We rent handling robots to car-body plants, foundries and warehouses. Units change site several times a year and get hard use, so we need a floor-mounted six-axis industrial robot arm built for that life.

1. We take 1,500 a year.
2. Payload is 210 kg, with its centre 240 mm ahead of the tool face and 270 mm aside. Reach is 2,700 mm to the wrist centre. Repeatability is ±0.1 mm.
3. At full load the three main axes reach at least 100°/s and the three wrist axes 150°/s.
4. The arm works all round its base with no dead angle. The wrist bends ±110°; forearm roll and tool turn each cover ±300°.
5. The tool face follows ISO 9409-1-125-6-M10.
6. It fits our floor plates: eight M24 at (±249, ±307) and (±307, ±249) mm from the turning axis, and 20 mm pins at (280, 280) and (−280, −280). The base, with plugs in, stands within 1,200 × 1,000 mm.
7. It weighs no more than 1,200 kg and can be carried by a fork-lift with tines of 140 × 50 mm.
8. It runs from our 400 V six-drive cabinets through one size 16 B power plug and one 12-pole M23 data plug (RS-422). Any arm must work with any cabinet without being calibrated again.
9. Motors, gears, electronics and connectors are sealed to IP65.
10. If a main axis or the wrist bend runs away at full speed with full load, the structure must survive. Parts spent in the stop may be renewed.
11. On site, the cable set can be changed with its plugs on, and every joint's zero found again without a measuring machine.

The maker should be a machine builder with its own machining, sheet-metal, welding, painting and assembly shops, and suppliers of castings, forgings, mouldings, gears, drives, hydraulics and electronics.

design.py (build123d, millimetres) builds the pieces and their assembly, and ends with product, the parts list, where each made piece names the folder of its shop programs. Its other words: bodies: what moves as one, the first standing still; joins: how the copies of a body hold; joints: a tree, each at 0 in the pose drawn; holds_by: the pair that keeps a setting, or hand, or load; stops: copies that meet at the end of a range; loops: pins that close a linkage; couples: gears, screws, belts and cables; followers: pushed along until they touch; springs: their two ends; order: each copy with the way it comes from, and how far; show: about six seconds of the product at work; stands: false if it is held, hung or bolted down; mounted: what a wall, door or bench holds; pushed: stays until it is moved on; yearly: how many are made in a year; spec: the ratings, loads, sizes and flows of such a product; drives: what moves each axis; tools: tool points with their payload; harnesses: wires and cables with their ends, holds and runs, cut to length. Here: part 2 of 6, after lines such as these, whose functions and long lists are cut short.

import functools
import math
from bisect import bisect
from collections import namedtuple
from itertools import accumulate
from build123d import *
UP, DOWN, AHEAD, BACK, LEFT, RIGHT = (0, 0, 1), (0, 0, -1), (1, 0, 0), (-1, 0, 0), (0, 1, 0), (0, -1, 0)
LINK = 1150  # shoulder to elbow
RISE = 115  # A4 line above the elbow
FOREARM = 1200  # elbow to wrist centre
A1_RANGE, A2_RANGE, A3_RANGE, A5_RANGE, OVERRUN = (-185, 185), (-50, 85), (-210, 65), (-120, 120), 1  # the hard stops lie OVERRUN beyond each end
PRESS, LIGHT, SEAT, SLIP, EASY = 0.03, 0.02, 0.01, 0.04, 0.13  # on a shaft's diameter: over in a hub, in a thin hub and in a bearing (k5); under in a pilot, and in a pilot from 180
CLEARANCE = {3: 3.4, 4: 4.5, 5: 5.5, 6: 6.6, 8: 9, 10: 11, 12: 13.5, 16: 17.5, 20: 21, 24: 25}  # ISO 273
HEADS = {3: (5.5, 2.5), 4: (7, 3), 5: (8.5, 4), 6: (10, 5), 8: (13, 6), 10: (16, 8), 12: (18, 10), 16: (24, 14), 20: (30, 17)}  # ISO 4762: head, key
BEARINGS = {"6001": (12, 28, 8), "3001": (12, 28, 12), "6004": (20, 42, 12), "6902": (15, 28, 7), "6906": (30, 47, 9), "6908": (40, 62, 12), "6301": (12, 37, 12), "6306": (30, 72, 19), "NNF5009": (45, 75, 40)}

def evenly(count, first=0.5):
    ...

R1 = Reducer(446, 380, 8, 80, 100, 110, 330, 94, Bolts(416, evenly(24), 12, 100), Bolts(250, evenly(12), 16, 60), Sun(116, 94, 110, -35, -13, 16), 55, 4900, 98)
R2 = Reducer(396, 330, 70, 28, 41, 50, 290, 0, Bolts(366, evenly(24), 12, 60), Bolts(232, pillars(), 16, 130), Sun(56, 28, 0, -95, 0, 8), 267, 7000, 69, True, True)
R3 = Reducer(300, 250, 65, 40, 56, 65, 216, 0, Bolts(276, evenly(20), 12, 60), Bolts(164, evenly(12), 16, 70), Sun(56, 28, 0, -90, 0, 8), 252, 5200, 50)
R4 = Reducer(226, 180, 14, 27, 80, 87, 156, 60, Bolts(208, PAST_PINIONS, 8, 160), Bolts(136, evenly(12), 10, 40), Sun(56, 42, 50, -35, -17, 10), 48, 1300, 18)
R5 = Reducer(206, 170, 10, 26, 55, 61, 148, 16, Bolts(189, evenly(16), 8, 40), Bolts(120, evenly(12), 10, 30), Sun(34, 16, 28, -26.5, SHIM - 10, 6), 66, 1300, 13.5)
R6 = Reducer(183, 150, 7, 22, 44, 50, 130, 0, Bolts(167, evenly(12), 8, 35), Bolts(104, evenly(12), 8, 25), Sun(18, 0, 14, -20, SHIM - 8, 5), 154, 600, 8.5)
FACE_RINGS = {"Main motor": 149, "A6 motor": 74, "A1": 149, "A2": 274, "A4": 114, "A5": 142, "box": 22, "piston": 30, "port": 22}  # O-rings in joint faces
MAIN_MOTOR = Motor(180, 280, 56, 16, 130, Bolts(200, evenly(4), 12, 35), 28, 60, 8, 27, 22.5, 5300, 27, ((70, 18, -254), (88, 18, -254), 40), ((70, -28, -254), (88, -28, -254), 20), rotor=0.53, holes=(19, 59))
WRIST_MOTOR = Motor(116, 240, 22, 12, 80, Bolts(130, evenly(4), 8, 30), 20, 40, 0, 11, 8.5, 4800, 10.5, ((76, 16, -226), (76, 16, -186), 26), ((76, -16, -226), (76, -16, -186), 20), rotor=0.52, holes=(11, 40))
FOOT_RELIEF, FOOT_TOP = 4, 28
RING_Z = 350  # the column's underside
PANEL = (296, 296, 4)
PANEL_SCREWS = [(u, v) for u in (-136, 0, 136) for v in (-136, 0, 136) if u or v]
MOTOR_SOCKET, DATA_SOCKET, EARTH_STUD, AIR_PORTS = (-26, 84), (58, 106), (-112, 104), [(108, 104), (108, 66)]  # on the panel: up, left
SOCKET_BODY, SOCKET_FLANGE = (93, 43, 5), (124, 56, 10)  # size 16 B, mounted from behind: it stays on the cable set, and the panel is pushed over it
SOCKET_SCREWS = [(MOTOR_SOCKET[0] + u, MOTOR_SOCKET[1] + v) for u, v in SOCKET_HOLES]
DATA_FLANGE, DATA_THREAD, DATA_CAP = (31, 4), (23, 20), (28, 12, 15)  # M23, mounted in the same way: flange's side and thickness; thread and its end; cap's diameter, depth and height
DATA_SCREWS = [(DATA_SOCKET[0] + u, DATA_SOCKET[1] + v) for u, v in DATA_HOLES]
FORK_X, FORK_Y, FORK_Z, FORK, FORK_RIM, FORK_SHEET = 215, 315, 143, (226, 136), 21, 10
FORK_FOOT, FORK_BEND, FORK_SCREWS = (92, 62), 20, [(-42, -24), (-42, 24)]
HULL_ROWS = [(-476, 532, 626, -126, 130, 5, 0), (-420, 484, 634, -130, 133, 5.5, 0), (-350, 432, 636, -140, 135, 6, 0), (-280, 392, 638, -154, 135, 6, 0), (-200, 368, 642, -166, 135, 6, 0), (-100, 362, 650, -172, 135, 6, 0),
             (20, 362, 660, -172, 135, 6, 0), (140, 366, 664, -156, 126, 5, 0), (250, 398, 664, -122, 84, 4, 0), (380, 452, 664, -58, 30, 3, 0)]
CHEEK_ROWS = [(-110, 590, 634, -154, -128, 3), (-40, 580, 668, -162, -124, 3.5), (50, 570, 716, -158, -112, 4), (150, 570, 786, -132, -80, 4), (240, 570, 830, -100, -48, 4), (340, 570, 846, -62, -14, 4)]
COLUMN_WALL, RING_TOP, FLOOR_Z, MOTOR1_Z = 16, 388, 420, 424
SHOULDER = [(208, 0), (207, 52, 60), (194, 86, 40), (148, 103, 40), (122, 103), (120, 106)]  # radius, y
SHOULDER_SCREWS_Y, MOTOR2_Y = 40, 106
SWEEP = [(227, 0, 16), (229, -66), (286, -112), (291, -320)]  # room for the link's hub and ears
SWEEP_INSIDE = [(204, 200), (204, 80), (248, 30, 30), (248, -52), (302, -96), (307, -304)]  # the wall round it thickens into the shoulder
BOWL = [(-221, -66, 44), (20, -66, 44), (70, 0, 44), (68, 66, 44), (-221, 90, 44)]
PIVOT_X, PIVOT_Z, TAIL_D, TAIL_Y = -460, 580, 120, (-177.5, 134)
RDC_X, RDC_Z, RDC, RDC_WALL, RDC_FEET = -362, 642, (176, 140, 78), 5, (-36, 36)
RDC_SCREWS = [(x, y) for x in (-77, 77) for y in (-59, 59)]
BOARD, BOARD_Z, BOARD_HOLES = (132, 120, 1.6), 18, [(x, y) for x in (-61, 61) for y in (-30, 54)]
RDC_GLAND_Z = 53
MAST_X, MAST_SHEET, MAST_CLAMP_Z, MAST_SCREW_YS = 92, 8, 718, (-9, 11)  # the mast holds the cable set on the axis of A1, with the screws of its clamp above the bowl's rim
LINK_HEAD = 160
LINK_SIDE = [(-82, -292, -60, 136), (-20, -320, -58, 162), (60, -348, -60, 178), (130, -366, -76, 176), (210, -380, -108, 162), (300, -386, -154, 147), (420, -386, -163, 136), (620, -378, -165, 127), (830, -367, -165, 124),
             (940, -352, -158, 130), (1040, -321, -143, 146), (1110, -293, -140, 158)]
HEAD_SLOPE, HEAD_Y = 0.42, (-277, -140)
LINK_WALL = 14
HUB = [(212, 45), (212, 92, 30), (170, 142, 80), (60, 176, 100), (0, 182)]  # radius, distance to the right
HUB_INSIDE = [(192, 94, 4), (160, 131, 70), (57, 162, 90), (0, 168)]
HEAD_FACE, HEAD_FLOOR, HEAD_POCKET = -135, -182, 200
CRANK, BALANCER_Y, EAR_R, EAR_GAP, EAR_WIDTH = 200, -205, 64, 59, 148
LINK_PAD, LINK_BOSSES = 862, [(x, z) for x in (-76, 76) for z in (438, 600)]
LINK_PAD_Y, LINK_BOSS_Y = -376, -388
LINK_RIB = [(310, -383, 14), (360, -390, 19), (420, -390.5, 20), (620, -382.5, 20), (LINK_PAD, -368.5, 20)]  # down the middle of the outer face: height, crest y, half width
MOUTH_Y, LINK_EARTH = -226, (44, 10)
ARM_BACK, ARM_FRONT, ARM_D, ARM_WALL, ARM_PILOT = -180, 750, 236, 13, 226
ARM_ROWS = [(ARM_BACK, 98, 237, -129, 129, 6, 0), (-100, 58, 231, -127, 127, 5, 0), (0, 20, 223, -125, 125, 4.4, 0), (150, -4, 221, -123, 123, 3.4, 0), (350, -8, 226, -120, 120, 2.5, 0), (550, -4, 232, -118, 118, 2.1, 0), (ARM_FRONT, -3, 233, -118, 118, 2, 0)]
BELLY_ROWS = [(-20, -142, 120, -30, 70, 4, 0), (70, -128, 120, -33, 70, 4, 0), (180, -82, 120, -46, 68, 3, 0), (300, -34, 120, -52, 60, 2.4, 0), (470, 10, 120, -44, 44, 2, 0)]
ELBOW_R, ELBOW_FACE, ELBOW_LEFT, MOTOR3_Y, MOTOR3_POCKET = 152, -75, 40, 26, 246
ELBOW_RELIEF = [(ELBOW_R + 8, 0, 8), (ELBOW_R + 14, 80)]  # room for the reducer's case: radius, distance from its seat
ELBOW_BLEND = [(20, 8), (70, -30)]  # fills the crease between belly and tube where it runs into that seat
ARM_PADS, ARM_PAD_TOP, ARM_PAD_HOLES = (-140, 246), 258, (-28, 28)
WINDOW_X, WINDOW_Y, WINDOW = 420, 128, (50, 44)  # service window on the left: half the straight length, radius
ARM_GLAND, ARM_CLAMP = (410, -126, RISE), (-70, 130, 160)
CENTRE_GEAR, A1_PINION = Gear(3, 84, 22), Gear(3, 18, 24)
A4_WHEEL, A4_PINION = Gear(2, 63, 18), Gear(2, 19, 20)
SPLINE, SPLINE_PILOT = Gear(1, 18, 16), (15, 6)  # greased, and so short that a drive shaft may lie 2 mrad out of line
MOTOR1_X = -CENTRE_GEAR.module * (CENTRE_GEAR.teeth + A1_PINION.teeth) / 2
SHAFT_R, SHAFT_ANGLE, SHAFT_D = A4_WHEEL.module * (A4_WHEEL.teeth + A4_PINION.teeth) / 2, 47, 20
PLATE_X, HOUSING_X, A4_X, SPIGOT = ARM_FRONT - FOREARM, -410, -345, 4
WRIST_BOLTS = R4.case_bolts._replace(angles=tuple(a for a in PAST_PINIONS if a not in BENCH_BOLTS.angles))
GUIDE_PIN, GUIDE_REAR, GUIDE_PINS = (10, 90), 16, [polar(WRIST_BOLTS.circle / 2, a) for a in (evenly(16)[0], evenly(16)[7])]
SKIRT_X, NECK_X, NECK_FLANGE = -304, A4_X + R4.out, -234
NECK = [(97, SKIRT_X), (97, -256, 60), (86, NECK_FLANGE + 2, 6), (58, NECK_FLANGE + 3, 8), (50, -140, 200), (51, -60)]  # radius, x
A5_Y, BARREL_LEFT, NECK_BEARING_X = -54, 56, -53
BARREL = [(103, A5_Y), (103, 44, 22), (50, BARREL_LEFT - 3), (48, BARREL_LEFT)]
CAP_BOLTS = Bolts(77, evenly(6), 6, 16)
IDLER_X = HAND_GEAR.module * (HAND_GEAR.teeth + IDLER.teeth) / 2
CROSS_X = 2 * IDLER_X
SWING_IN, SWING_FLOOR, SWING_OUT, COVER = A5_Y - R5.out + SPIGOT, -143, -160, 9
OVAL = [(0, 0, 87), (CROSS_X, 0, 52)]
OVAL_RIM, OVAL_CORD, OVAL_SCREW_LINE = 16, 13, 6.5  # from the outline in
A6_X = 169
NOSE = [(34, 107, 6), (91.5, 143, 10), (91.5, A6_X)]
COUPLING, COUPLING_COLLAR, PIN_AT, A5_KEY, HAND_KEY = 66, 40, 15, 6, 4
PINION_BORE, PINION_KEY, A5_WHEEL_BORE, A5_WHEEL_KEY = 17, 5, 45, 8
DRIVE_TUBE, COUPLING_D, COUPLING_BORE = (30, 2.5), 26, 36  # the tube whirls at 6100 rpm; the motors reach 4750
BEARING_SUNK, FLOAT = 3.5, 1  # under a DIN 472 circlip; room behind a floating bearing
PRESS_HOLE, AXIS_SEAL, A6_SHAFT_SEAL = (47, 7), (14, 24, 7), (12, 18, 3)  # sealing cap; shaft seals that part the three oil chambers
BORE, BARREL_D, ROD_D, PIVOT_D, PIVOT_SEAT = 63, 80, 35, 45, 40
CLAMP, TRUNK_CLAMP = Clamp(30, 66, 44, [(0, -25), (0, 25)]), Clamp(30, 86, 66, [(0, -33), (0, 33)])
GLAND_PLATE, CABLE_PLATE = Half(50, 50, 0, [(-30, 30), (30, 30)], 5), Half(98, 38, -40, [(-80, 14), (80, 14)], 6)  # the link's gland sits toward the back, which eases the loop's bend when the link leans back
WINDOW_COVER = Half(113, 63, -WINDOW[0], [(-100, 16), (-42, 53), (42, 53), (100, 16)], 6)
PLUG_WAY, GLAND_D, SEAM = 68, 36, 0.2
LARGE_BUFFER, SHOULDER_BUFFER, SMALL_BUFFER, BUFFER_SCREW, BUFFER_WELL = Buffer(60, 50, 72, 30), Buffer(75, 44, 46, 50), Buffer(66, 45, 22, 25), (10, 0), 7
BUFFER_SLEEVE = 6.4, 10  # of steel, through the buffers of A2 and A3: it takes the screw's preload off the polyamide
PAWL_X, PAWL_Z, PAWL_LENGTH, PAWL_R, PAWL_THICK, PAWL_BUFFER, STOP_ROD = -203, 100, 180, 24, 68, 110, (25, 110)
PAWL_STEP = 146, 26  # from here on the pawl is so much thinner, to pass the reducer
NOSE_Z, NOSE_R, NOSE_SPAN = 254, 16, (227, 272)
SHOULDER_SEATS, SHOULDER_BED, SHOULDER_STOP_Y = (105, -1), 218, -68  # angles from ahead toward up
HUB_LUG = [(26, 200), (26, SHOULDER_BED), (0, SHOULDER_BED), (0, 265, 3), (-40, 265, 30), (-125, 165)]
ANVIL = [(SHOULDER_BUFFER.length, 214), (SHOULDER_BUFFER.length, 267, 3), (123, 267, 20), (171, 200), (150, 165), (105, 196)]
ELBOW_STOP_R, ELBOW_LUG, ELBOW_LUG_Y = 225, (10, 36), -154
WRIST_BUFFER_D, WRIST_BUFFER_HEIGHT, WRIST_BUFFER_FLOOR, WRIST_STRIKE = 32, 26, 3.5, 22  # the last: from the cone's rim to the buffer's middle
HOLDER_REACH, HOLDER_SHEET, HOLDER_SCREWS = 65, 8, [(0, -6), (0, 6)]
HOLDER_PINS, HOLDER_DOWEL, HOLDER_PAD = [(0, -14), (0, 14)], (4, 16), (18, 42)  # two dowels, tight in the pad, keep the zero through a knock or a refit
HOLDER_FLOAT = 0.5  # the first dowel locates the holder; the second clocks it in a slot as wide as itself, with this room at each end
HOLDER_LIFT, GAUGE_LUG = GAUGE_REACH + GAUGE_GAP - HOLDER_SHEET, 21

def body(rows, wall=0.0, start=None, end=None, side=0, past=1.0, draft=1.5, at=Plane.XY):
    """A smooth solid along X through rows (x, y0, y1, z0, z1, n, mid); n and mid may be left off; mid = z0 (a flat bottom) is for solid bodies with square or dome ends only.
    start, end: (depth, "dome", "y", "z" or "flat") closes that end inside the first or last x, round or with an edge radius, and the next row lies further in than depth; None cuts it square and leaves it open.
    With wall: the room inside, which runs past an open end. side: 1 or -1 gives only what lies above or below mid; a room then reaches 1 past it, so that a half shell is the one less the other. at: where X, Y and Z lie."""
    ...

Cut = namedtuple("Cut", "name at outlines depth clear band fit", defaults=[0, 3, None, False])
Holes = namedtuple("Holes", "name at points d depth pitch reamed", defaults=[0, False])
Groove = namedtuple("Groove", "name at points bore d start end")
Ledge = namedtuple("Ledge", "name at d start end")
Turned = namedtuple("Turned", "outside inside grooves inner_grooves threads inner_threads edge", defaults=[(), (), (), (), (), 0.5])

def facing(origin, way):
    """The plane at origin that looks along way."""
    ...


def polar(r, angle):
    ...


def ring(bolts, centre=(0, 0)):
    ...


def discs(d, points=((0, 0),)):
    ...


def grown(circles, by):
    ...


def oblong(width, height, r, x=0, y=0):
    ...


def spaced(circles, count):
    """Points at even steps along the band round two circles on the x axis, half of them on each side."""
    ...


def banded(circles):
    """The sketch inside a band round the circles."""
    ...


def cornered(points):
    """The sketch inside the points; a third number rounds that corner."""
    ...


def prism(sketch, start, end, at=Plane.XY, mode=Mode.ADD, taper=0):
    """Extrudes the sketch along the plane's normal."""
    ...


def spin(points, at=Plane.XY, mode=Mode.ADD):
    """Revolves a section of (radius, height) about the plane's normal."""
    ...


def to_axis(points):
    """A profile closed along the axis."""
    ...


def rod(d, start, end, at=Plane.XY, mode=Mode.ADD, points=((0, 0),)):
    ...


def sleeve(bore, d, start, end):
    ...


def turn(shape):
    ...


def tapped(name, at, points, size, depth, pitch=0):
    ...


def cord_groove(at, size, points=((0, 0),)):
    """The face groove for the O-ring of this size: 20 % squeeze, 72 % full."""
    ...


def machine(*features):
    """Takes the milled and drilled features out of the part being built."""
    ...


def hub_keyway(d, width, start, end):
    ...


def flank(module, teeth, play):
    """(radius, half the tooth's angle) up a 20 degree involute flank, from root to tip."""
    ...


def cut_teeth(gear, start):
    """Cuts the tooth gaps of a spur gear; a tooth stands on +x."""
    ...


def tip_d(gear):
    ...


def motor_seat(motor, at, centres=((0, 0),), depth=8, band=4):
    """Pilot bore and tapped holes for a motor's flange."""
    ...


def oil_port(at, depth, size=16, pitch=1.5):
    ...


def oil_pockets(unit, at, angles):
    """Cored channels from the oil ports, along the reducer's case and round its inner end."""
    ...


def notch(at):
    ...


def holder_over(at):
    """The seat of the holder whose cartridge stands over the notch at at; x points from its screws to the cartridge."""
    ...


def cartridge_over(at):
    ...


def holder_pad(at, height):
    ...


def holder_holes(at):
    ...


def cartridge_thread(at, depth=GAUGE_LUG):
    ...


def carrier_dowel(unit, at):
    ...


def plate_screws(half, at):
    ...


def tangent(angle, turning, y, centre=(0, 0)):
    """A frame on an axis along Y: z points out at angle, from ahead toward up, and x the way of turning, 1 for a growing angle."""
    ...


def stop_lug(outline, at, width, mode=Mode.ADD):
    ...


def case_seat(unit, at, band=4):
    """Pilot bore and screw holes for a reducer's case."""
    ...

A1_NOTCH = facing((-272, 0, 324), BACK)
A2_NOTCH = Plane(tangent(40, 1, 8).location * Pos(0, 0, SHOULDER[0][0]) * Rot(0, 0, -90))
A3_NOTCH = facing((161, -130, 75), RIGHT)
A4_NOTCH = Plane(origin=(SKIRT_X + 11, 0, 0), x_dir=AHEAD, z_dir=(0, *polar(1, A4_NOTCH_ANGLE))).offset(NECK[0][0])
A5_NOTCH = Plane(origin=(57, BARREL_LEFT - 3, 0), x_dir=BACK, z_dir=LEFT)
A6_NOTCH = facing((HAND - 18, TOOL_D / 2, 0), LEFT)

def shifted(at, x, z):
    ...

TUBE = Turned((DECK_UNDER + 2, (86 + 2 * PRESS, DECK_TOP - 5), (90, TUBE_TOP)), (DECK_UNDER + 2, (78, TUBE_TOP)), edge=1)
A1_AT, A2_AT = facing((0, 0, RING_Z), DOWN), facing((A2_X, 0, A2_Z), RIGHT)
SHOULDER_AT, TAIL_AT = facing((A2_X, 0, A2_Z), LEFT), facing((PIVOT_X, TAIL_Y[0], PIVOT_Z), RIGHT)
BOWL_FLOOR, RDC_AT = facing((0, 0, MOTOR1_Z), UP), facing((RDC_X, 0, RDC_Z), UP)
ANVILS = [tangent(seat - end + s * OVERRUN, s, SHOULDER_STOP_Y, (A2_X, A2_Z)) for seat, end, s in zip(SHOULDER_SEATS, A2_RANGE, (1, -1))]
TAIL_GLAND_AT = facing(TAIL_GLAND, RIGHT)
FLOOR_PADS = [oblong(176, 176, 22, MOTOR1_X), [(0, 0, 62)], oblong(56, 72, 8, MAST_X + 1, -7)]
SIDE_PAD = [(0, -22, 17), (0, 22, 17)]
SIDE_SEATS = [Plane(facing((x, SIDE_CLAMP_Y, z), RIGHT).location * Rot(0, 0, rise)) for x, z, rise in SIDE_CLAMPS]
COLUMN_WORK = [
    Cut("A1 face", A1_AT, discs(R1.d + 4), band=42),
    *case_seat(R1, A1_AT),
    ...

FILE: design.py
@functools.cache
def column_skin():
    with BuildPart() as hanging:  # the stop nose in front and the tab with the mastering notch behind, both clear of the reducer
        prism(banded([(NOSE_Z, 0, NOSE_R), (414, -64, 20), (440, -50, 20), (440, 50, 20), (414, 64, 20)]), 190, NOSE_SPAN[1], facing((0, 0, 0), AHEAD))
        prism(banded([(0, 0, 10), (60, 0, 14)]), -70, 0, A1_NOTCH)
        spin(to_axis([(NOSE_SPAN[0], 0), (NOSE_SPAN[0], RING_Z + 4)]), mode=Mode.SUBTRACT)
    with BuildPart() as skin:
        add([body(HULL_ROWS, at=Plane.XZ), hanging.part])
        spin(to_axis([(R1.d / 2, RING_Z), (R1.d / 2, RING_TOP + 4, 10), (168, 412, 50), (112, 462)]))
        spin(to_axis(SWEEP), SHOULDER_AT, Mode.SUBTRACT)
        spin(to_axis(SHOULDER), SHOULDER_AT)
        add(body(CHEEK_ROWS, at=Plane.XZ))
        spin(to_axis([(TAIL_D / 2 - 6, 0), (TAIL_D / 2 - 3, -8), (TAIL_D / 2 + 1, TAIL_Y[0]), (TAIL_D / 2 - 2, TAIL_Y[0] - TAIL_Y[1], 16)]), TAIL_AT)
        stop_lug([(-60, 214), (-60, ANVIL[1][1] + 2), (ANVIL[0][0] + 4, ANVIL[1][1] + 2), (ANVIL[0][0] + 4, 214)], ANVILS[1], SHOULDER_BUFFER.width + 8, Mode.SUBTRACT)
        for at in ANVILS:
            stop_lug(ANVIL, at, SHOULDER_BUFFER.width + 10)
        spin(to_axis([(GLAND_PLATE.reach + 1, 0), (GLAND_PLATE.reach + 4, -40)]), TAIL_GLAND_AT)
        for at in SIDE_SEATS:
            prism(banded(grown(SIDE_PAD, 1.5)), -125, 0, at, taper=1)
        for x in RDC_FEET:
            spin(to_axis([(22, 0), (26, -14)]), facing((RDC_X + x, 0, RDC_Z), UP))
    return skin.part


@functools.cache
def column_room():
    with BuildPart() as room:
        add(body(HULL_ROWS[:-1], COLUMN_WALL, past=-12, at=Plane.XZ))
        prism(banded(BOWL), 560, 700)
        split(bisect_by=Plane.XY.offset(FLOOR_Z))
        spin(to_axis(SWEEP_INSIDE), SHOULDER_AT, Mode.SUBTRACT)
        rod(TAIL_D - 2 * COLUMN_WALL - 6, TAIL_Y[0] - TAIL_Y[1] + 20, -60, TAIL_AT)
        rod(TAIL_D - 10, -75, 0, TAIL_AT, Mode.SUBTRACT)
        rod(PIVOT_SEAT - 6, -90, 10, TAIL_AT)
        rod(PLUG_WAY, -60, 10, TAIL_GLAND_AT)
        for pad in FLOOR_PADS:
            prism(banded(pad), -10, 0, BOWL_FLOOR, Mode.SUBTRACT)
        prism(banded(grown(FLOOR_PADS[0], 20)), 4, 200, BOWL_FLOOR)
        prism(banded(grown(FLOOR_PADS[0], 5)), 0, 5, BOWL_FLOOR)
        spin(to_axis([(R1.pilot / 2 - 3, RING_Z - 10), (R1.pilot / 2 - 3, 382, 8), (140, 391, 20), (49, 391), (49, MOTOR1_Z + 10)]))
        rod(74, RING_Z + 6, MOTOR1_Z + 10, points=[(MOTOR1_X + 3.5, 0)])
    return room.part


@functools.cache
def shoulder_room():
    with BuildPart() as room:
        spin(to_axis([(R2.pilot / 2 - 2.5, -10), (R2.pilot / 2 - 2.5, R2.back + 5, 4), (MAIN_MOTOR.pilot / 2 - 3, R2.back + 5), (MAIN_MOTOR.pilot / 2 - 3, MOTOR2_Y), (123, MOTOR2_Y), (126, 180)]), SHOULDER_AT)
        oil_pockets(R2, A2_AT, (45, -45))
    return room.part


def make_column():
    with BuildPart() as column:
        add(column_skin())
        add([column_room(), shoulder_room()], mode=Mode.SUBTRACT)
        machine(*COLUMN_WORK)
    return column.part


# ---------------------------------------------------------------- link
UPRIGHT = Plane(origin=(0, 0, 0), x_dir=UP, z_dir=BACK)
LINK_CROWN = [(LINK + z, HEAD_Y[0] + HEAD_SLOPE * z + max(a - 60, 0) / 3, HEAD_Y[1] - max(a - 60, 0) / 6, x) for a in (0, 15, 30, 45, 58, 68, 77, 85) for x, z in [polar(LINK_HEAD, a)]]
LINK_ROWS = [(z, outer, inner, -half, half, 5, 0) for z, outer, inner, half in LINK_SIDE + LINK_CROWN]
HUB_AT, HEAD_AT = facing((0, -HUB[0][1], 0), LEFT), facing((0, HEAD_FACE, LINK), LEFT)
POCKET_AT, EAR_AT = facing((0, HEAD_FLOOR, LINK), RIGHT), facing((-CRANK, BALANCER_Y, 0), RIGHT)
MOUTH_AT = facing((0, MOUTH_Y, LINK_SIDE[0][0] - 3), DOWN)
PAD_AT, BOSS_AT = facing((0, LINK_PAD_Y, LINK_PAD), RIGHT), facing((0, LINK_BOSS_Y, 0), RIGHT)
PAD, MOUTH = [(-46, 0, 22), (46, 0, 22)], [(-60, 0, 40), (60, 0, 40)]
HEAD_BRACKET_SCREWS = [(-16, -21), (16, -21)]
HUB_LUGS = [tangent(seat, s, SHOULDER_STOP_Y) for seat, s in zip(SHOULDER_SEATS, (1, -1))]
A2_BUFFERS = [at.offset(SHOULDER_BED) for at in HUB_LUGS]
A3_BUFFERS = [Plane(HEAD_AT.location * Rot(0, 0, end + s * OVERRUN - side) * Pos(ELBOW_STOP_R, s * SMALL_BUFFER.length, -SMALL_BUFFER.height) * Rot(0, 0, -90 * s)) for side, end, s in zip(ELBOW_LUG[::-1], A3_RANGE, (-1, 1))]
A3_GAUGE = cartridge_over(shifted(A3_NOTCH, 0, LINK))
LINK_WORK = [
    Cut("hub face", HUB_AT, discs(2 * HUB[0][0] + 4)),
    Cut("A2 carrier pilot", HUB_AT, discs(R2.carrier), 5, 1, None, True),
    cord_groove(HUB_AT.offset(-5), FACE_RINGS["A2"]),
    Cut("gauge holder pad", Plane(holder_over(A2_NOTCH).location * Plane.YZ.offset(HOLDER_PAD[0] / 2).location), [oblong(HOLDER_PAD[1] + 26, 26, 12, 0, 13)], HOLDER_PAD[0] + 1, 1),
    Cut("head face", HEAD_AT, discs(R3.d + 4)),
    Cut("A3 carrier pilot", HEAD_AT, discs(R3.carrier), 5, 1, None, True),
    Cut("pocket floor", POCKET_AT, discs(HEAD_POCKET - 6)),
    Cut("pin face", EAR_AT.offset(EAR_WIDTH / 2), discs(88), 2, 40),
    Cut("pin bore", EAR_AT.offset(EAR_WIDTH / 2 - 2), discs(PIVOT_D), EAR_WIDTH - 13, 1, 4, True),
    tapped("A2 carrier screws", HUB_AT.offset(-5), ring(R2.out_bolts), 16, 31),  # blind, as the screws stand in the oil
    Holes("A3 carrier screws", HEAD_AT.offset(-5), ring(R3.out_bolts), CLEARANCE[16], HEAD_FACE - HEAD_FLOOR),
    tapped("pin screws", EAR_AT.offset(EAR_WIDTH / 2 - 2), [polar(33, a) for a in evenly(4)], 8, 16),
    tapped("cable bracket screws", POCKET_AT, HEAD_BRACKET_SCREWS, 8, 14),
    tapped("earth screw", POCKET_AT, [LINK_EARTH], 8, 18),
    plate_screws(CABLE_PLATE, MOUTH_AT),
    *[tapped("buffer screw", at, [BUFFER_SCREW], 6, 14) for at in A2_BUFFERS + A3_BUFFERS],
    *holder_holes(A2_NOTCH),
    cartridge_thread(A3_GAUGE),
    Holes("drain", facing((0, -HUB_INSIDE[0][1] - 5, -HUB[0][0]), DOWN), [(0, 0)], 8, 32),
    tapped("hose holder pad", PAD_AT, [c[:2] for c in PAD], 10, 14),
    tapped("hose holder bosses", BOSS_AT, LINK_BOSSES, 10, 12),
]


@functools.cache
def link_skin():
    with BuildPart() as ears:
        prism(banded([(0, 0, EAR_R), (130, -10, 60), (136, 196, 56)]), -EAR_WIDTH / 2, EAR_WIDTH / 2, EAR_AT)
        fillet(ears.edges().filter_by(Axis.Y, reverse=True), 14)
    with BuildPart() as skin:
        add(body(LINK_ROWS, start=(22, "flat"), at=UPRIGHT))
        spin(to_axis(HUB), facing((0, 0, 0), RIGHT))
        spin(to_axis([(R3.d / 2, 0), (R3.d / 2 + 2, -40)]), HEAD_AT)
        add(ears.part)
        for at in HUB_LUGS:
            stop_lug(HUB_LUG, at, SHOULDER_BUFFER.width)
        for at in A3_BUFFERS:
            prism(banded(oblong(SMALL_BUFFER.length + 44, SMALL_BUFFER.width + 8, 6, SMALL_BUFFER.length / 2 - 38)), -18, 0, at)
            prism(banded([(-3, -22, 3), (-3, 22, 3), (-44, 0, 14)]), 0, SMALL_BUFFER.height, at)
        holder_pad(A2_NOTCH, 20)
        add(body([(z, crest, crest + LINK_WALL, -half, half, 3, 0) for z, crest, half in LINK_RIB], at=UPRIGHT))
        prism(banded([(0, 0, 14), (-36, -17, 24)]), -GAUGE_LUG + 1, 0, A3_GAUGE)
        prism(banded(grown(PAD, 4)), -22, 0, PAD_AT, taper=10)
        for x, z in LINK_BOSSES:
            spin(to_axis([(13, 0), (18, -24)]), facing((x, LINK_BOSS_Y, z), RIGHT))
        prism(banded(MOUTH), -12, 0, MOUTH_AT)
    return skin.part


@functools.cache
def link_room():
    with BuildPart() as room:
        add(body(LINK_ROWS[:len(LINK_SIDE) + 3], LINK_WALL, start=(22, "flat"), past=0, at=UPRIGHT))
        rod(2 * HUB[0][0] - 8, HUB[0][1] - HUB_INSIDE[0][1], 0, HUB_AT, Mode.SUBTRACT)
        spin(to_axis(HUB_INSIDE), facing((0, 0, 0), RIGHT))
        prism(banded([(0, 70, 74), (30, -200, 74)]), -EAR_GAP / 2 - LINK_WALL, EAR_GAP / 2 + LINK_WALL, EAR_AT, Mode.SUBTRACT)
        rod(96, -EAR_WIDTH / 2 - 2, EAR_WIDTH / 2 + 40, EAR_AT, Mode.SUBTRACT)
        rod(R3.d + 10, HEAD_FLOOR - HEAD_FACE + 3, 0, HEAD_AT, Mode.SUBTRACT)
        prism(banded([(0, 0, HEAD_POCKET / 2), (0, -96, 56)]), 60, 200, POCKET_AT)
        rod(HEAD_POCKET, -3, 200, POCKET_AT)
        rod(HEAD_POCKET - 10, -3, 0, POCKET_AT, Mode.SUBTRACT)
        prism(banded([(-42, 0, 28), (42, 0, 28)]), -40, 10, MOUTH_AT)
    return room.part


@functools.cache
def clevis_room():
    """The gap between the ears, in which the piston rod swings, and the cored pin holes."""
    with BuildPart() as room:
        prism(banded([(0, 0, 58), (-130, 200, 36), (-150, -240, 36), (50, -240, 36)]), -EAR_GAP / 2, EAR_GAP / 2, EAR_AT)
        rod(PIVOT_D - 6, -EAR_WIDTH / 2 + 9, EAR_WIDTH / 2 + 20, EAR_AT)
    return room.part


def make_link():
    with BuildPart() as link:
        add(link_skin())
        add([link_room(), clevis_room()], mode=Mode.SUBTRACT)
        machine(*LINK_WORK)
    return link.part


# ---------------------------------------------------------------- forearm
A3_AT, MOTOR3_AT = facing((0, ELBOW_FACE, 0), RIGHT), facing((0, MOTOR3_Y, 0), LEFT)
ARM_REAR, ARM_NOSE = facing((ARM_BACK, 0, RISE), BACK), facing((ARM_FRONT, 0, RISE), AHEAD)
WINDOW_AT = facing((WINDOW_X, WINDOW_Y, RISE), LEFT)
WINDOW_SHAPE = [(-WINDOW[0], 0, WINDOW[1]), (WINDOW[0], 0, WINDOW[1])]
SHAFTS = [polar(SHAFT_R, a) for a in (SHAFT_ANGLE, -SHAFT_ANGLE)]  # A4 on the right, A5 on the left
ARM_GLAND_AT = facing(ARM_GLAND, RIGHT)
ARM_TOP, ARM_CLAMP_AT = facing((0, 0, ARM_PAD_TOP), UP), facing(ARM_CLAMP, LEFT)
ARM_PAD_SHAPES = [[(x, y, 21) for y in ARM_PAD_HOLES] for x in ARM_PADS]
ARM_PLUGS = [facing((0, -42, 0), to).offset(ELBOW_R) for to in (BACK, DOWN)]  # filler and drain of A3
ARM_WORK = [
    Cut("A3 face", A3_AT, discs(2 * ELBOW_R + 1), band=34),
    *case_seat(R3, A3_AT),
    Cut("gland face", ARM_GLAND_AT, discs(2 * GLAND_PLATE.reach + 6), band=24),
    Cut("A3 motor face", MOTOR3_AT, discs(MOTOR3_POCKET - 6), band=60),
    *motor_seat(MAIN_MOTOR, MOTOR3_AT),
    cord_groove(MOTOR3_AT, FACE_RINGS["Main motor"]),
    Cut("window rim", WINDOW_AT, [grown(WINDOW_SHAPE, 20)], band=22),
    Cut("clamp pad", ARM_CLAMP_AT, [grown(SIDE_PAD, 2)]),
    Cut("motor face", ARM_REAR, [oblong(146, 264, 26, 52.5)]),
    *motor_seat(WRIST_MOTOR, ARM_REAR, SHAFTS),
    Cut("wrist face", ARM_NOSE, discs(ARM_D + 4), band=32),
    Cut("wrist pilot", ARM_NOSE, discs(ARM_PILOT), SPIGOT, 1, 24, True),
    Cut("load pads", ARM_TOP, [grown(pad, 2) for pad in ARM_PAD_SHAPES]),
    tapped("wrist screws", ARM_NOSE.offset(-SPIGOT), ring(WRIST_BOLTS), 8, 26),
    Holes("guide pins", ARM_NOSE.offset(-SPIGOT), GUIDE_PINS, GUIDE_PIN[0] + PRESS, GUIDE_REAR + 1, reamed=True),
    tapped("clamp screws", ARM_CLAMP_AT, CLAMP.screws, 6, 13),
    plate_screws(WINDOW_COVER, WINDOW_AT),
    plate_screws(GLAND_PLATE, ARM_GLAND_AT),
    tapped("extra load", ARM_TOP, [c[:2] for pad in ARM_PAD_SHAPES for c in pad], 12, 20),
    notch(A3_NOTCH),
    Holes("drain", facing((130, 22, -106), DOWN), [(0, 0)], 8, 36),
    *[hole for at in ARM_PLUGS for hole in oil_port(at, 32)],
]


@functools.cache
def arm_skin():
    with BuildPart() as skin:
        add(body(ARM_ROWS, at=Plane.XZ))
        add(body(BELLY_ROWS, at=Plane.XZ))
        spin(to_axis([(ELBOW_R - 1, ELBOW_FACE), (ELBOW_R + 0.5, 0), (ELBOW_R - 0.5, ELBOW_LEFT, 12)]), facing((0, 0, 0), LEFT))
        spin(to_axis(ELBOW_BLEND), shifted(A3_AT, ELBOW_RELIEF[0][0], 0))
        spin(to_axis(ELBOW_RELIEF), A3_AT, Mode.SUBTRACT)
        for pad in ARM_PAD_SHAPES:
            prism(banded(grown(pad, 4)), -44, 0, ARM_TOP, taper=5)
        prism(banded(grown(WINDOW_SHAPE, 21)), -36, 0, WINDOW_AT, taper=5)
        prism(banded(grown(SIDE_PAD, 3)), -36, 0, ARM_CLAMP_AT, taper=5)
        spin(to_axis([(GLAND_PLATE.reach + 1, 0), (GLAND_PLATE.reach + 6, -22)]), ARM_GLAND_AT)
        spin(to_axis([(9, 0), (12, -18)]), A3_NOTCH)
        inner, outer = ([(*polar(ELBOW_STOP_R + s * 24, -a), 3) for a in ELBOW_LUG[::s]] for s in (-1, 1))
        prism(cornered(inner + outer), 0, 52, facing((0, ELBOW_LUG_Y, 0), LEFT), taper=-2)
    return skin.part

@functools.cache
def arm_room():
    with BuildPart() as room:
        add(body(ARM_ROWS, ARM_WALL, past=-38, at=Plane.XZ))
        add(body(BELLY_ROWS, ARM_WALL, past=-10, at=Plane.XZ))
        spin(to_axis([(ELBOW_R + 26, -140), (ELBOW_R + 24, ELBOW_FACE + 15), (ELBOW_R - 2, ELBOW_FACE + 45), (ELBOW_R - 4, MOTOR3_Y - 22), (MOTOR3_POCKET / 2 + 12, MOTOR3_Y - 6), (MOTOR3_POCKET / 2 + 14, 140)]), facing((0, 0, 0), LEFT), Mode.SUBTRACT)
        prism(banded(oblong(14, 126, 6, polar(ELBOW_STOP_R, sum(ELBOW_LUG) / 2)[0], 77)), -ARM_D, ARM_D, Plane.XZ, Mode.SUBTRACT)  # a web ties the stop lug to the far wall
        rod(PLUG_WAY, -50, 10, ARM_GLAND_AT)
        rod(DRIVE_TUBE[0] + 5, ARM_BACK - 100, ARM_BACK + 100, ARM_REAR, points=SHAFTS)
        rod(WRIST_MOTOR.pilot - 6, -40, 10, ARM_REAR, points=SHAFTS)
        rod(180, -50, 10, ARM_NOSE)
        rod(42, -90, 10, ARM_NOSE, points=SHAFTS)
        prism(banded(WINDOW_SHAPE), -60, 10, WINDOW_AT)
    return room.part


@functools.cache
def elbow_room():
    floor, pocket = ELBOW_FACE + R3.back + 4, MOTOR3_POCKET / 2
    with BuildPart() as room:
        spin(to_axis([(R3.pilot / 2 - 2.5, ELBOW_FACE - 10), (R3.pilot / 2 - 2.5, floor, 3), (MAIN_MOTOR.pilot / 2 - 3, floor), (MAIN_MOTOR.pilot / 2 - 3, MOTOR3_Y), (pocket - 5, MOTOR3_Y), (pocket - 5, MOTOR3_Y - 2), (pocket, MOTOR3_Y - 2), (pocket + 2, 150)]), facing((0, 0, 0), LEFT))
        oil_pockets(R3, A3_AT, (180, 270))
    return room.part


def make_forearm():
    with BuildPart() as arm:
        add(arm_skin())
        add([arm_room(), elbow_room()], mode=Mode.SUBTRACT)
        machine(*ARM_WORK)
    return arm.part


# ---------------------------------------------------------------- wrist body
ALONG, ACROSS = facing((0, 0, 0), AHEAD), facing((0, 0, 0), LEFT)
NECK_AT, A5_AT, CAP_AT = facing((NECK_X, 0, 0), BACK), facing((0, A5_Y, 0), RIGHT), facing((0, BARREL_LEFT, 0), LEFT)
NOSE_CONE = math.degrees(math.atan2(NOSE[1][0] - NOSE[0][0], NOSE[1][1] - NOSE[0][1]))
NOSE_STOPPED = Rot(0, A5_RANGE[0] - OVERRUN, 0) * Pos(NOSE[1][1], 0, NOSE[1][0]) * Rot(0, 180 - NOSE_CONE, 0)  # on the cone's rim: x runs down its flank, z into it
WRIST_BUFFERS = [Plane(Rot(side, 0, 0) * NOSE_STOPPED * Pos(WRIST_STRIKE, 0, -WRIST_BUFFER_HEIGHT)) for side in (0, 180)]
WRIST_PLUGS, PRESS_AT = [facing((0, BARREL_LEFT - 3, s * 69), LEFT) for s in (1, -1)], facing((BARREL[0][0], 0, 0), AHEAD)
WRIST_WORK = [
    Cut("skirt rim", facing((SKIRT_X, 0, 0), BACK), discs(2 * NECK[0][0] + 4), band=12),
    Cut("skirt floor", NECK_AT.offset(SPIGOT + 2), discs(R4.pilot + 3), 2, 1, 60),
    Cut("carrier pilot", NECK_AT.offset(SPIGOT), discs(R4.carrier), SPIGOT, 1, 46, True),
    cord_groove(NECK_AT, FACE_RINGS["A4"]),
    Cut("rear bearing seat", NECK_AT, discs(BEARINGS["6306"][1]), BEARINGS["6306"][2], 1, 3, True),
    Cut("front bearing seat", facing((NECK_BEARING_X - 11, 0, 0), BACK), discs(BEARINGS["6906"][1]), 11 + FLOAT, 1, 3),
    Cut("A5 face", A5_AT, discs(R5.d + 4), band=26),
    *case_seat(R5, A5_AT, 6),
    Cut("cap face", CAP_AT, discs(100), band=24),
    Cut("cap pilot", CAP_AT, discs(60), 16, 1, 4, True),
    Cut("end cap seal seat", PRESS_AT, discs(PRESS_HOLE[0]), 27, 1),  # a ram presses both mitre gears on through it
    Ledge("carrier screw seats", NECK_AT, R4.out_bolts.circle - HEADS[10][0] - 2, NECK_FLANGE - NECK_X, NECK_FLANGE - NECK_X + 10),
    Holes("carrier screws", NECK_AT, ring(R4.out_bolts), CLEARANCE[10], NECK_FLANGE - NECK_X + 1),
    carrier_dowel(R4, NECK_AT),
    tapped("cap screws", CAP_AT, ring(CAP_BOLTS), 6, 9),
    *[tapped("buffer screw", at, [(0, 0)], 4, 9.5) for at in WRIST_BUFFERS],
    notch(A4_NOTCH),
    notch(A5_NOTCH),
    *[tapped("oil plug", at, [(0, 0)], 16, 24, 1.5) for at in WRIST_PLUGS],
]


@functools.cache
def wrist_skin():
    with BuildPart() as skin:
        spin(to_axis(NECK), ALONG)
        spin(to_axis(BARREL), ACROSS)
        for at in WRIST_PLUGS:
            spin(to_axis([(13, 0), (15, -10)]), at)
        spin(to_axis([(6, 0), (8, -10)]), A5_NOTCH)
        for at in WRIST_BUFFERS:
            spin(to_axis([(WRIST_BUFFER_D / 2 + 1, 0), (WRIST_BUFFER_D / 2 + 6, -10)]), at)
            spin(to_axis([(WRIST_BUFFER_D / 2 + 4, 0, 10), (WRIST_BUFFER_D / 2 + 22, 8)]), at, Mode.SUBTRACT)
    return skin.part


@functools.cache
def wrist_room():
    with BuildPart() as room:
        spin(to_axis([(81, A5_Y - 10), (81, 32, 10), (46, 41), (27, 41), (27, BARREL_LEFT + 10)]), ACROSS)
        spin(to_axis([(44, -100), (33, NECK_BEARING_X + 5)]), ALONG, Mode.SUBTRACT)
        spin(to_axis([(R4.pilot / 2 + 2, SKIRT_X - 10), (R4.pilot / 2 + 2, NECK_X - SPIGOT - 2), (33.5, NECK_X - SPIGOT - 2), (33.5, NECK_BEARING_X - 24), (26, NECK_BEARING_X - 11), (21, NECK_BEARING_X - 11), (21, -30)]), ALONG)
    return room.part


def make_wrist_body():
    with BuildPart() as wrist:
        add(wrist_skin())
        add(wrist_room(), mode=Mode.SUBTRACT)
        machine(*WRIST_WORK)
    return wrist.part


# ---------------------------------------------------------------- swing frame
SWING_AT, COVER_AT, A6_AT = facing((0, SWING_IN, 0), LEFT), facing((0, SWING_OUT, 0), RIGHT), facing((A6_X, 0, 0), AHEAD)
GEAR_FLOOR = facing((0, SWING_FLOOR, 0), RIGHT)
COVER_SCREWS = spaced(grown(OVAL, -OVAL_SCREW_LINE), 8)
(GEAR_BEARING_Y, CROSS_SHOULDER_Y), CROSS_BEARING_Y = [SWING_FLOOR + BEARING_SUNK + BEARINGS[name][2] for name in ("6001", "6301")], -35
CROSS_SEAT_AT = facing((CROSS_X, CROSS_BEARING_Y - BEARINGS["6902"][2] - 5, 0), RIGHT)
BORE_CLIPS = {"6001": (23.6, 29.4, 1.2), "6301": (32, 39, 1.5)}  # DIN 472: bore, groove, thickness; they take the mitre gears' thrust
SWING_PLUGS, SCREW_WELL = [facing((A6_X - 15, 0, 0), to).offset(NOSE[-1][0]) for to in (UP, DOWN)], 13
SWING_WORK = [
    Cut("cover face", COVER_AT, [grown(OVAL, 2)], band=22),
    Cut("gear pocket", COVER_AT, [grown(OVAL, -OVAL_RIM)], SWING_FLOOR - SWING_OUT, 1),
    Cut("screw wells", GEAR_FLOOR, discs(17.5, ring(R5.out_bolts)), SCREW_WELL, 1),
    Cut("A5 axis bearing seat", GEAR_FLOOR, discs(BEARINGS["6001"][1]), GEAR_BEARING_Y - SWING_FLOOR, 1, None, True),
    Cut("cross shaft relief", GEAR_FLOOR, discs(30, [(CROSS_X, 0)]), CROSS_SEAT_AT.origin.Y - SWING_FLOOR, 1),
    Cut("cross shaft way", CROSS_SEAT_AT, discs(23), 22, 1),
    Cut("locating bearing seat", GEAR_FLOOR, discs(BEARINGS["6301"][1], [(CROSS_X, 0)]), CROSS_SHOULDER_Y - SWING_FLOOR, 1, 4, True),
    Cut("floating bearing seat", CROSS_SEAT_AT, discs(BEARINGS["6902"][1]), CROSS_BEARING_Y + FLOAT / 2 - CROSS_SEAT_AT.origin.Y, 1, 3, True),
    Cut("carrier pilot", SWING_AT, discs(R5.carrier), SPIGOT, 1, None, True),
    Cut("axis shaft seal seat", SWING_AT.offset(-SPIGOT), discs(AXIS_SEAL[1]), AXIS_SEAL[2] + 1, 1, None, True),
    *[Cut("gauge holder pad", holder_over(at), [oblong(HOLDER_PAD[0] + 2, HOLDER_PAD[1] + 6, 8)], 0, 10) for at in (A5_NOTCH, A6_NOTCH)],
    cord_groove(SWING_AT.offset(-SPIGOT), FACE_RINGS["A5"]),
    *[Groove("circlip groove", GEAR_FLOOR, [(x, 0)], BEARINGS[name][1] - 1, d, BEARING_SUNK - thickness - 0.1, BEARING_SUNK) for x, (name, (_, d, thickness)) in zip((0, CROSS_X), BORE_CLIPS.items())],
    Cut("A6 face", A6_AT, discs(R6.d + 4), band=64),
    *case_seat(R6, A6_AT, 45),
    Holes("shaft way", GEAR_FLOOR.offset(SWING_FLOOR - GEAR_BEARING_Y), [(0, 0)], 21, 10),
    Holes("carrier screws", GEAR_FLOOR.offset(-SCREW_WELL), ring(R5.out_bolts), CLEARANCE[10], 16),
    Holes("idler pin", GEAR_FLOOR, [(IDLER_X, 0)], 12, 13.5, reamed=True),
    tapped("cover screws", COVER_AT, COVER_SCREWS, 6, 13),
    *holder_holes(A5_NOTCH),
    *holder_holes(A6_NOTCH),
    *[hole for at in SWING_PLUGS for hole in oil_port(at, 62, 10, 1)],
]


@functools.cache
def swing_skin():
    with BuildPart() as skin:
        prism(banded(OVAL), SWING_OUT - SWING_IN, 0, COVER_AT)
        fillet(skin.faces().sort_by(Axis.Y)[-1].edges(), 6)
        spin(to_axis(NOSE), ALONG)
        prism(banded(oblong(54, 92, 22, CROSS_X + 1)), -10, 80, SWING_AT)
        prism(cornered([(R5.pilot / 2 + 2, SWING_IN - 2), (CROSS_X - 8, SWING_IN - 2), (CROSS_X - 8, SWING_IN + 38)]), -34, 34)  # a gusset between cheek and bridge
        holder_pad(A5_NOTCH, 40)
        holder_pad(A6_NOTCH, 16)
    return skin.part


@functools.cache
def swing_rooms():
    with BuildPart() as gears:
        prism(banded(grown(OVAL, -OVAL_RIM - 2)), SWING_OUT - SWING_FLOOR + 2, 10, COVER_AT)
    with BuildPart() as mitres:
        spin(to_axis([(32, CROSS_X - 23, 6), (32, A6_X + 10)]), ALONG)
    return [gears.part, mitres.part]


def make_swing_frame():
    with BuildPart() as swing:
        add(swing_skin())
        add(swing_rooms(), mode=Mode.SUBTRACT)
        machine(*SWING_WORK)
    return swing.part


# ---------------------------------------------------------------- sheet parts of base, column, link and forearm
PANEL_HOLES = [(CLEARANCE[6], PANEL_SCREWS), (CLEARANCE[4], SOCKET_SCREWS), (CLEARANCE[3], DATA_SCREWS), (DATA_THREAD[0] + 0.5, [DATA_SOCKET])]
PANEL_OUTLINE, PANEL_WINDOW = oblong(PANEL[0], PANEL[1], 8), grown(oblong(*SOCKET_BODY, *MOTOR_SOCKET), 0.5)
PANEL_WORK = [tapped("spare ports", Plane.XY.offset(PANEL[2]), AIR_PORTS, 20, PANEL[2] + 3, 1.5), tapped("earth stud", Plane.XY.offset(PANEL[2]), [EARTH_STUD], 8, PANEL[2] + 3)]


def plate(outline, thickness, holes):
    prism(banded(outline), 0, thickness)
    for d, points in holes:
        rod(d, 0, thickness, mode=Mode.SUBTRACT, points=points)


def make_connector_panel():
    with BuildPart() as panel:
        plate(PANEL_OUTLINE, PANEL[2], PANEL_HOLES)
        prism(banded(PANEL_WINDOW), 0, PANEL[2], mode=Mode.SUBTRACT)
        machine(*PANEL_WORK)
    return panel.part


LID_SHEET, GLAND_SHEET = 4, 6
RDC_OUTLINE = oblong(RDC[0], RDC[1], 12)


def make_resolver_box_lid():
    with BuildPart() as lid:
        plate(RDC_OUTLINE, LID_SHEET, [(CLEARANCE[5], RDC_SCREWS)])
    return lid.part


LID_GASKET, LID_GAP, SPACER_D = 1.5, 1, 10  # foam, squeezed down to the washers in its corners
LID_OPENING = [(83, 41), (59, 65), (-59, 65), (-83, 41), (-83, -41), (-59, -65), (59, -65), (83, -41)]


def make_lid_gasket():
    with BuildPart() as gasket:
        plate(RDC_OUTLINE, LID_GASKET, [(SPACER_D + 0.4, RDC_SCREWS)])
        prism(cornered(LID_OPENING), 0, LID_GASKET, mode=Mode.SUBTRACT)
    return gasket.part


GLAND_R = GLAND_D / 2 + SEAM


def half_outline(half):
    corner, bight = half.width - 1, GLAND_D / 2 - 0.5
    return [(half.reach, SEAM), (half.reach, half.width, corner), (-half.reach, half.width, corner), (-half.reach, SEAM),
            (half.gland - GLAND_R, SEAM), (half.gland - GLAND_R, GLAND_R, bight), (half.gland + GLAND_R, GLAND_R, bight), (half.gland + GLAND_R, SEAM)]


def half_plate(half):
    with BuildPart() as cover:
        prism(cornered(half_outline(half)), 0, GLAND_SHEET)
        rod(CLEARANCE[half.size], 0, GLAND_SHEET, mode=Mode.SUBTRACT, points=half.screws)
    return cover.part


def make_window_cover():
    return half_plate(WINDOW_COVER)


def make_link_cable_plate():
    return half_plate(CABLE_PLATE)


def make_gland_plate():
    return half_plate(GLAND_PLATE)


HOLDER_OUTLINE = [(*HOLDER_PINS[0], 6), (HOLDER_REACH, 0, 10), (*HOLDER_PINS[1], 6)]
HOLDER_WORK = [Holes("screws", Plane.XY.offset(HOLDER_SHEET), HOLDER_SCREWS, CLEARANCE[5], HOLDER_SHEET + 1), Holes("dowel", Plane.XY.offset(HOLDER_SHEET), HOLDER_PINS[:1], HOLDER_DOWEL[0], HOLDER_SHEET + 1, reamed=True),
               cartridge_thread(Plane((HOLDER_REACH, 0, HOLDER_SHEET)), HOLDER_SHEET)]
HOLDER_SLOT = Cut("dowel slot", Plane((*HOLDER_PINS[1], HOLDER_SHEET)), [[(0, s * HOLDER_FLOAT, HOLDER_DOWEL[0] / 2) for s in (-1, 1)]], HOLDER_SHEET + 0.5, 1)


def make_gauge_holder():
    with BuildPart() as holder:
        plate(HOLDER_OUTLINE, HOLDER_SHEET, [])
        machine(*HOLDER_WORK, HOLDER_SLOT)
    return holder.part


# An angle of sheet: its foot lies on z = 0 at negative x, and the bend starts at x = start.
Angle = namedtuple("Angle", "thickness radius angle width start foot hole holes")
FORK_ANGLE = Angle(FORK_SHEET, FORK_BEND, 90, FORK_FOOT[0], -FORK_SHEET - FORK_BEND, FORK_FOOT[1], CLEARANCE[12], FORK_SCREWS)
MAST_Y = -TRUNK_CLAMP.height / 2 - MAST_SHEET
MAST_ANGLE = Angle(MAST_SHEET, 10, 90, 50, -MAST_SHEET - 10, 64, CLEARANCE[8], [(MAST_Y - y, 0) for y in MAST_SCREW_YS])
HEAD_ANGLE = Angle(GLAND_SHEET, 8, 60, 60, 0, 40, CLEARANCE[8], [(-26, x) for x, _ in HEAD_BRACKET_SCREWS])


def leg_of(angle):
    """The outer face of an angle's leg: x runs up it from the end of the bend."""
    x, z = polar(angle.radius + angle.thickness, angle.angle - 90)
    c, s = polar(1, angle.angle)
    return Plane(origin=(angle.start + x, 0, angle.radius + angle.thickness + z), x_dir=(c, 0, s), z_dir=(-s, 0, c))


def fold(angle, leg, windows=()):
    half = angle.width / 2
    prism(cornered([(-angle.foot, -half, 8), (angle.start, -half), (angle.start, half), (-angle.foot, half, 8)]), 0, angle.thickness)
    machine(foot_holes(angle))
    edge = cornered([(-half, 0), (half, 0), (half, angle.thickness), (-half, angle.thickness)]).moved(Plane.YZ.offset(angle.start).location)
    revolve(edge, Axis((angle.start, 0, angle.radius + angle.thickness), RIGHT), angle.angle)
    prism(cornered(leg), 0, angle.thickness, leg_of(angle))
    for window in windows:
        prism(banded(window), 0, angle.thickness, leg_of(angle), Mode.SUBTRACT)


def foot_holes(angle):
    return Holes("foot screws", Plane.XY.offset(angle.thickness), angle.holes, angle.hole, angle.thickness + 1)


# The frame that a fork-lift's tine passes through.
FORK_MIDDLE = FORK_Z - FOOT_TOP - FORK_SHEET - FORK_BEND
FORK_SIDE = [(0, FORK_FOOT[0] / 2), (4, FORK_FOOT[0] / 2), (FORK_MIDDLE - FORK[1] / 2 + 6, FORK[0] / 2, 8), (FORK_MIDDLE + FORK[1] / 2, FORK[0] / 2, 12)]
FORK_LEG, FORK_WINDOW = [*[(x, -y, *r) for x, y, *r in FORK_SIDE], *FORK_SIDE[::-1]], oblong(FORK[1] - 2 * FORK_RIM, FORK[0] - 2 * FORK_RIM, 8, FORK_MIDDLE)


def make_fork_frame():
    with BuildPart() as frame:
        fold(FORK_ANGLE, FORK_LEG, [FORK_WINDOW])
    return frame.part


MAST_RISE, MAST_HALF, HEAD_LEG = MAST_CLAMP_Z - MOTOR1_Z + MAST_ANGLE.start, MAST_ANGLE.width / 2, 104
MAST_TIP = -MAST_X - TRUNK_CLAMP.width / 2 - 2
MAST_LEG = [(0, -MAST_HALF), (30, -MAST_HALF), (MAST_RISE - 17, -58, 12), (MAST_RISE - 17, MAST_TIP, 8), (MAST_RISE + 17, MAST_TIP, 8), (MAST_RISE + 17, -22, 20), (30, MAST_HALF), (0, MAST_HALF)]
MAST_CLAMP = tapped("clamp screws", leg_of(MAST_ANGLE).offset(MAST_SHEET), [(MAST_RISE, y - MAST_X) for _, y in TRUNK_CLAMP.screws], 6, MAST_SHEET + 2)
HEAD_GLAND_X = HEAD_LEG - 28
HEAD_PRONG = [(0, HEAD_ANGLE.width / 2), (HEAD_LEG, HEAD_ANGLE.width / 2, 5), (HEAD_LEG, GLAND_R, 3), (HEAD_GLAND_X - GLAND_R, GLAND_R, GLAND_D / 2 - 0.5)]
HEAD_FORK = [*[(x, -y, *r) for x, y, *r in HEAD_PRONG], *HEAD_PRONG[::-1]]


def make_cable_mast():
    with BuildPart() as mast:
        fold(MAST_ANGLE, MAST_LEG)
        machine(MAST_CLAMP)
    return mast.part


def make_elbow_cable_bracket():
    with BuildPart() as bracket:
        fold(HEAD_ANGLE, HEAD_FORK)
    return bracket.part


# ---------------------------------------------------------------- A1: cable tube, gears and trailing stop
def make_cable_tube():
    with BuildPart() as tube:
        turn(TUBE)
    return tube.part


A1_PINION_BLANK = Turned((0, (tip_d(A1_PINION), A1_PINION.width), (44, 52)), (0, (MAIN_MOTOR.shaft, 52)))
A1_PINION_LOCK = tapped("set screw", facing((-22, 0, 40), BACK), [(0, 0)], 6, 10)


def keyed_gear(blank, gear, key, *holes):
    with BuildPart() as wheel:
        turn(blank)
        cut_teeth(gear, 0)
        if key:
            hub_keyway(blank.inside[1][0], key, blank.inside[0], blank.inside[-1][1])
        if holes:
            machine(*holes)
    return wheel.part


def make_spur_gear(gear, bore, key):
    """A catalogue gear without a hub, bored and keywayed to order."""
    return keyed_gear(Turned((0, (tip_d(gear), gear.width)), (0, (bore, gear.width))), gear, key)


def make_a1_pinion():
    return keyed_gear(A1_PINION_BLANK, A1_PINION, MAIN_MOTOR.key, A1_PINION_LOCK)


PAWL_OUTLINE = [(0, 0, PAWL_R), (PAWL_LENGTH, 0, PAWL_R)]
PAWL_WORK = [Cut("pivot bore", Plane.XY.offset(PAWL_THICK), discs(STOP_ROD[0] + 0.1), PAWL_THICK + 1, 1, None, True),
             Cut("tip relief", facing((0, 0, 0), DOWN), [oblong(72, 72, 12, PAWL_STEP[0] + 36)], PAWL_STEP[1], 1)]


def make_stop_pawl():
    with BuildPart() as pawl:
        prism(banded(PAWL_OUTLINE), 0, PAWL_THICK)
        machine(*PAWL_WORK)
    return pawl.part


# ---------------------------------------------------------------- buffers of A1 to A3; x runs from the seat to the face that is struck
def buffer_outline(size):
    return oblong(size.length, size.width, 2, size.length / 2)


def buffer_work(size):
    top = Plane.XY.offset(size.height)
    well = Cut("screw well", top, discs(11, [BUFFER_SCREW]), BUFFER_WELL, 1)
    return [well] if size is LARGE_BUFFER else [well, Holes("sleeve", top.offset(-BUFFER_WELL), [BUFFER_SCREW], BUFFER_SLEEVE[1] - 0.1, size.height - BUFFER_WELL + 1)]


def buffer_block(size):
    with BuildPart() as block:
        prism(banded(buffer_outline(size)), 0, size.height)
        machine(*buffer_work(size))
    return block.part


def make_buffer_sleeve(size):
    return make_ring(*BUFFER_SLEEVE, size.height - BUFFER_WELL)


def make_large_buffer():
    return buffer_block(LARGE_BUFFER)


def make_shoulder_buffer():
    return buffer_block(SHOULDER_BUFFER)


def make_small_buffer():
    return buffer_block(SMALL_BUFFER)


# ---------------------------------------------------------------- buffer of A5; z runs from the seat to the face that is struck
WRIST_BUFFER = Turned((0, (WRIST_BUFFER_D, WRIST_BUFFER_HEIGHT)))
WRIST_BUFFER_WORK = [Cut("screw well", Plane.XY.offset(WRIST_BUFFER_HEIGHT), discs(HEADS[4][0] + 1), WRIST_BUFFER_HEIGHT - WRIST_BUFFER_FLOOR, 1),
                     Holes("screw", Plane.XY.offset(WRIST_BUFFER_FLOOR), [(0, 0)], CLEARANCE[4], WRIST_BUFFER_FLOOR + 1)]


def make_wrist_buffer():
    with BuildPart() as buffer:
        turn(WRIST_BUFFER)
        machine(*WRIST_BUFFER_WORK)
    return buffer.part


# ---------------------------------------------------------------- resolver box and its board
RDC_RIM, RDC_FLOOR = Plane.XY.offset(RDC[2]), 6
RDC_GLAND_AT = facing((0, RDC[1] / 2 + 4, RDC_GLAND_Z), LEFT)
RDC_WORK = [
    Cut("underside", facing((0, 0, 0), DOWN), [grown(RDC_OUTLINE, 2)]),
    Cut("rim", RDC_RIM, [grown(RDC_OUTLINE, 2)], band=24),
    Cut("gland core hole", RDC_GLAND_AT, discs(GLAND_D - 1.5), 14, 1),
    tapped("gland thread", RDC_GLAND_AT, [(0, 0)], GLAND_D, 15, 1.5),
    tapped("lid screws", RDC_RIM, RDC_SCREWS, 5, 14),
    tapped("board screws", Plane.XY.offset(BOARD_Z), BOARD_HOLES, 3, 8),
    Holes("foot screws", Plane.XY.offset(RDC_FLOOR), [(x, 0) for x in RDC_FEET], CLEARANCE[8], RDC_FLOOR + 1),
]


@functools.cache
def resolver_box_skin():
    with BuildPart() as skin:
        prism(banded(RDC_OUTLINE), 0, RDC[2], facing((0, 0, RDC[2]), DOWN), taper=1)
        rod(46, -8, 0, RDC_GLAND_AT)
    return skin.part


@functools.cache
def resolver_box_room():
    with BuildPart() as room:
        prism(banded(oblong(RDC[0] - 2 * RDC_WALL, RDC[1] - 2 * RDC_WALL, 7)), -10, RDC[2] - RDC_FLOOR, facing((0, 0, RDC[2]), DOWN), taper=1)
        rod(18, 0, RDC[2] + 2, mode=Mode.SUBTRACT, points=RDC_SCREWS)
        rod(9, 0, BOARD_Z, mode=Mode.SUBTRACT, points=BOARD_HOLES)
    return room.part


def make_resolver_box():
    with BuildPart() as box:
        add(resolver_box_skin())
        add(resolver_box_room(), mode=Mode.SUBTRACT)
        machine(*RDC_WORK)
    return box.part


BOARD_OUTLINE, BOARD_SOCKETS, BOARD_SOCKET_Y = oblong(BOARD[0], BOARD[1], 3), [18 * (k - 3) for k in range(7)], -44
DATA_NETS = "+24V", "GND", "TX+", "TX-", "RX+", "RX-"  # nets stand in the order of the twisted pairs; the screen takes the next pin


def resolver_nets(axis):
    return *[f"{winding}{axis}{pole}" for winding in ("EXC", "SIN", "COS") for pole in "+-"], f"TEMP{axis}", "GND"


def make_resolver_board():
    with BuildPart() as board:
        plate(BOARD_OUTLINE, BOARD[2], [(3.2, BOARD_HOLES)])
    return board.part


# ---------------------------------------------------------------- wrist drive in the forearm
DRIVE_SHAFT_X = ARM_BACK - FOREARM + WRIST_MOTOR.reach + 0.5 - COUPLING_BORE + COUPLING_COLLAR
PINION_X = PLATE_X - SPIGOT - COUPLING_BORE - 5
DRIVE_SHAFT = PINION_X - 0.5 + COUPLING_BORE - COUPLING_COLLAR - DRIVE_SHAFT_X
# Each coupling is pressed into the tube up to its collar, at any angle, and TIG-welded all round.
SHAFT_COUPLING = Turned((0, (DRIVE_TUBE[0], COUPLING_COLLAR), (COUPLING_D + PRESS, COUPLING)), (0, (16.5, COUPLING)), edge=1)


def cross_pins(d, places, pin):
    return Holes("cross pins", facing((0, -d / 2, 0), RIGHT), [(0, z) for z in places], pin, d + 1, reamed=True)


DRIVE_SHAFT_WORK = [Holes("coupling seat", at, [(0, 0)], COUPLING_D, COUPLING - COUPLING_COLLAR + 1, reamed=True) for at in (facing((0, 0, 0), DOWN), Plane.XY.offset(DRIVE_SHAFT))]


def spline_outline():
    """The corners of the broach for the splined bore."""
    side = flank(SPLINE.module, SPLINE.teeth, 0)[1:]
    return [polar(r, tooth + s * a) for tooth in evenly(SPLINE.teeth, 0) for s in (-1, 1) for r, a in side[::-s]]


def make_drive_shaft():
    with BuildPart() as shaft:
        sleeve(DRIVE_TUBE[0] - 2 * DRIVE_TUBE[1], DRIVE_TUBE[0], 0, DRIVE_SHAFT)
        machine(*DRIVE_SHAFT_WORK)
    return shaft.part


def make_shaft_coupling():
    with BuildPart() as coupling:
        turn(SHAFT_COUPLING)
        prism(cornered(spline_outline()), 0, COUPLING, mode=Mode.SUBTRACT)
    return coupling.part


PINION_SEAT, PINION_END = SHAFT_D + SEAT, PINION_BORE + LIGHT


def pinion_blank(wheel_x):
    """The shaft of a wrist pinion, from the coupling's end."""
    clip, teeth = PLATE_X - SPIGOT - PINION_X, wheel_x - 1 - PINION_X
    return Turned((0, SPLINE_PILOT, (SHAFT_D - 0.1, clip - 1.3), (PINION_SEAT, HOUSING_X - PINION_X), (25, teeth), (PINION_END, teeth + A4_PINION.width)),
                  grooves=[(SPLINE_PILOT[0], SPLINE_PILOT[1] + SPLINE.width, COUPLING_BORE), (19, clip - 1.3, clip)])  # the hob's run-out, and a DIN 471 groove
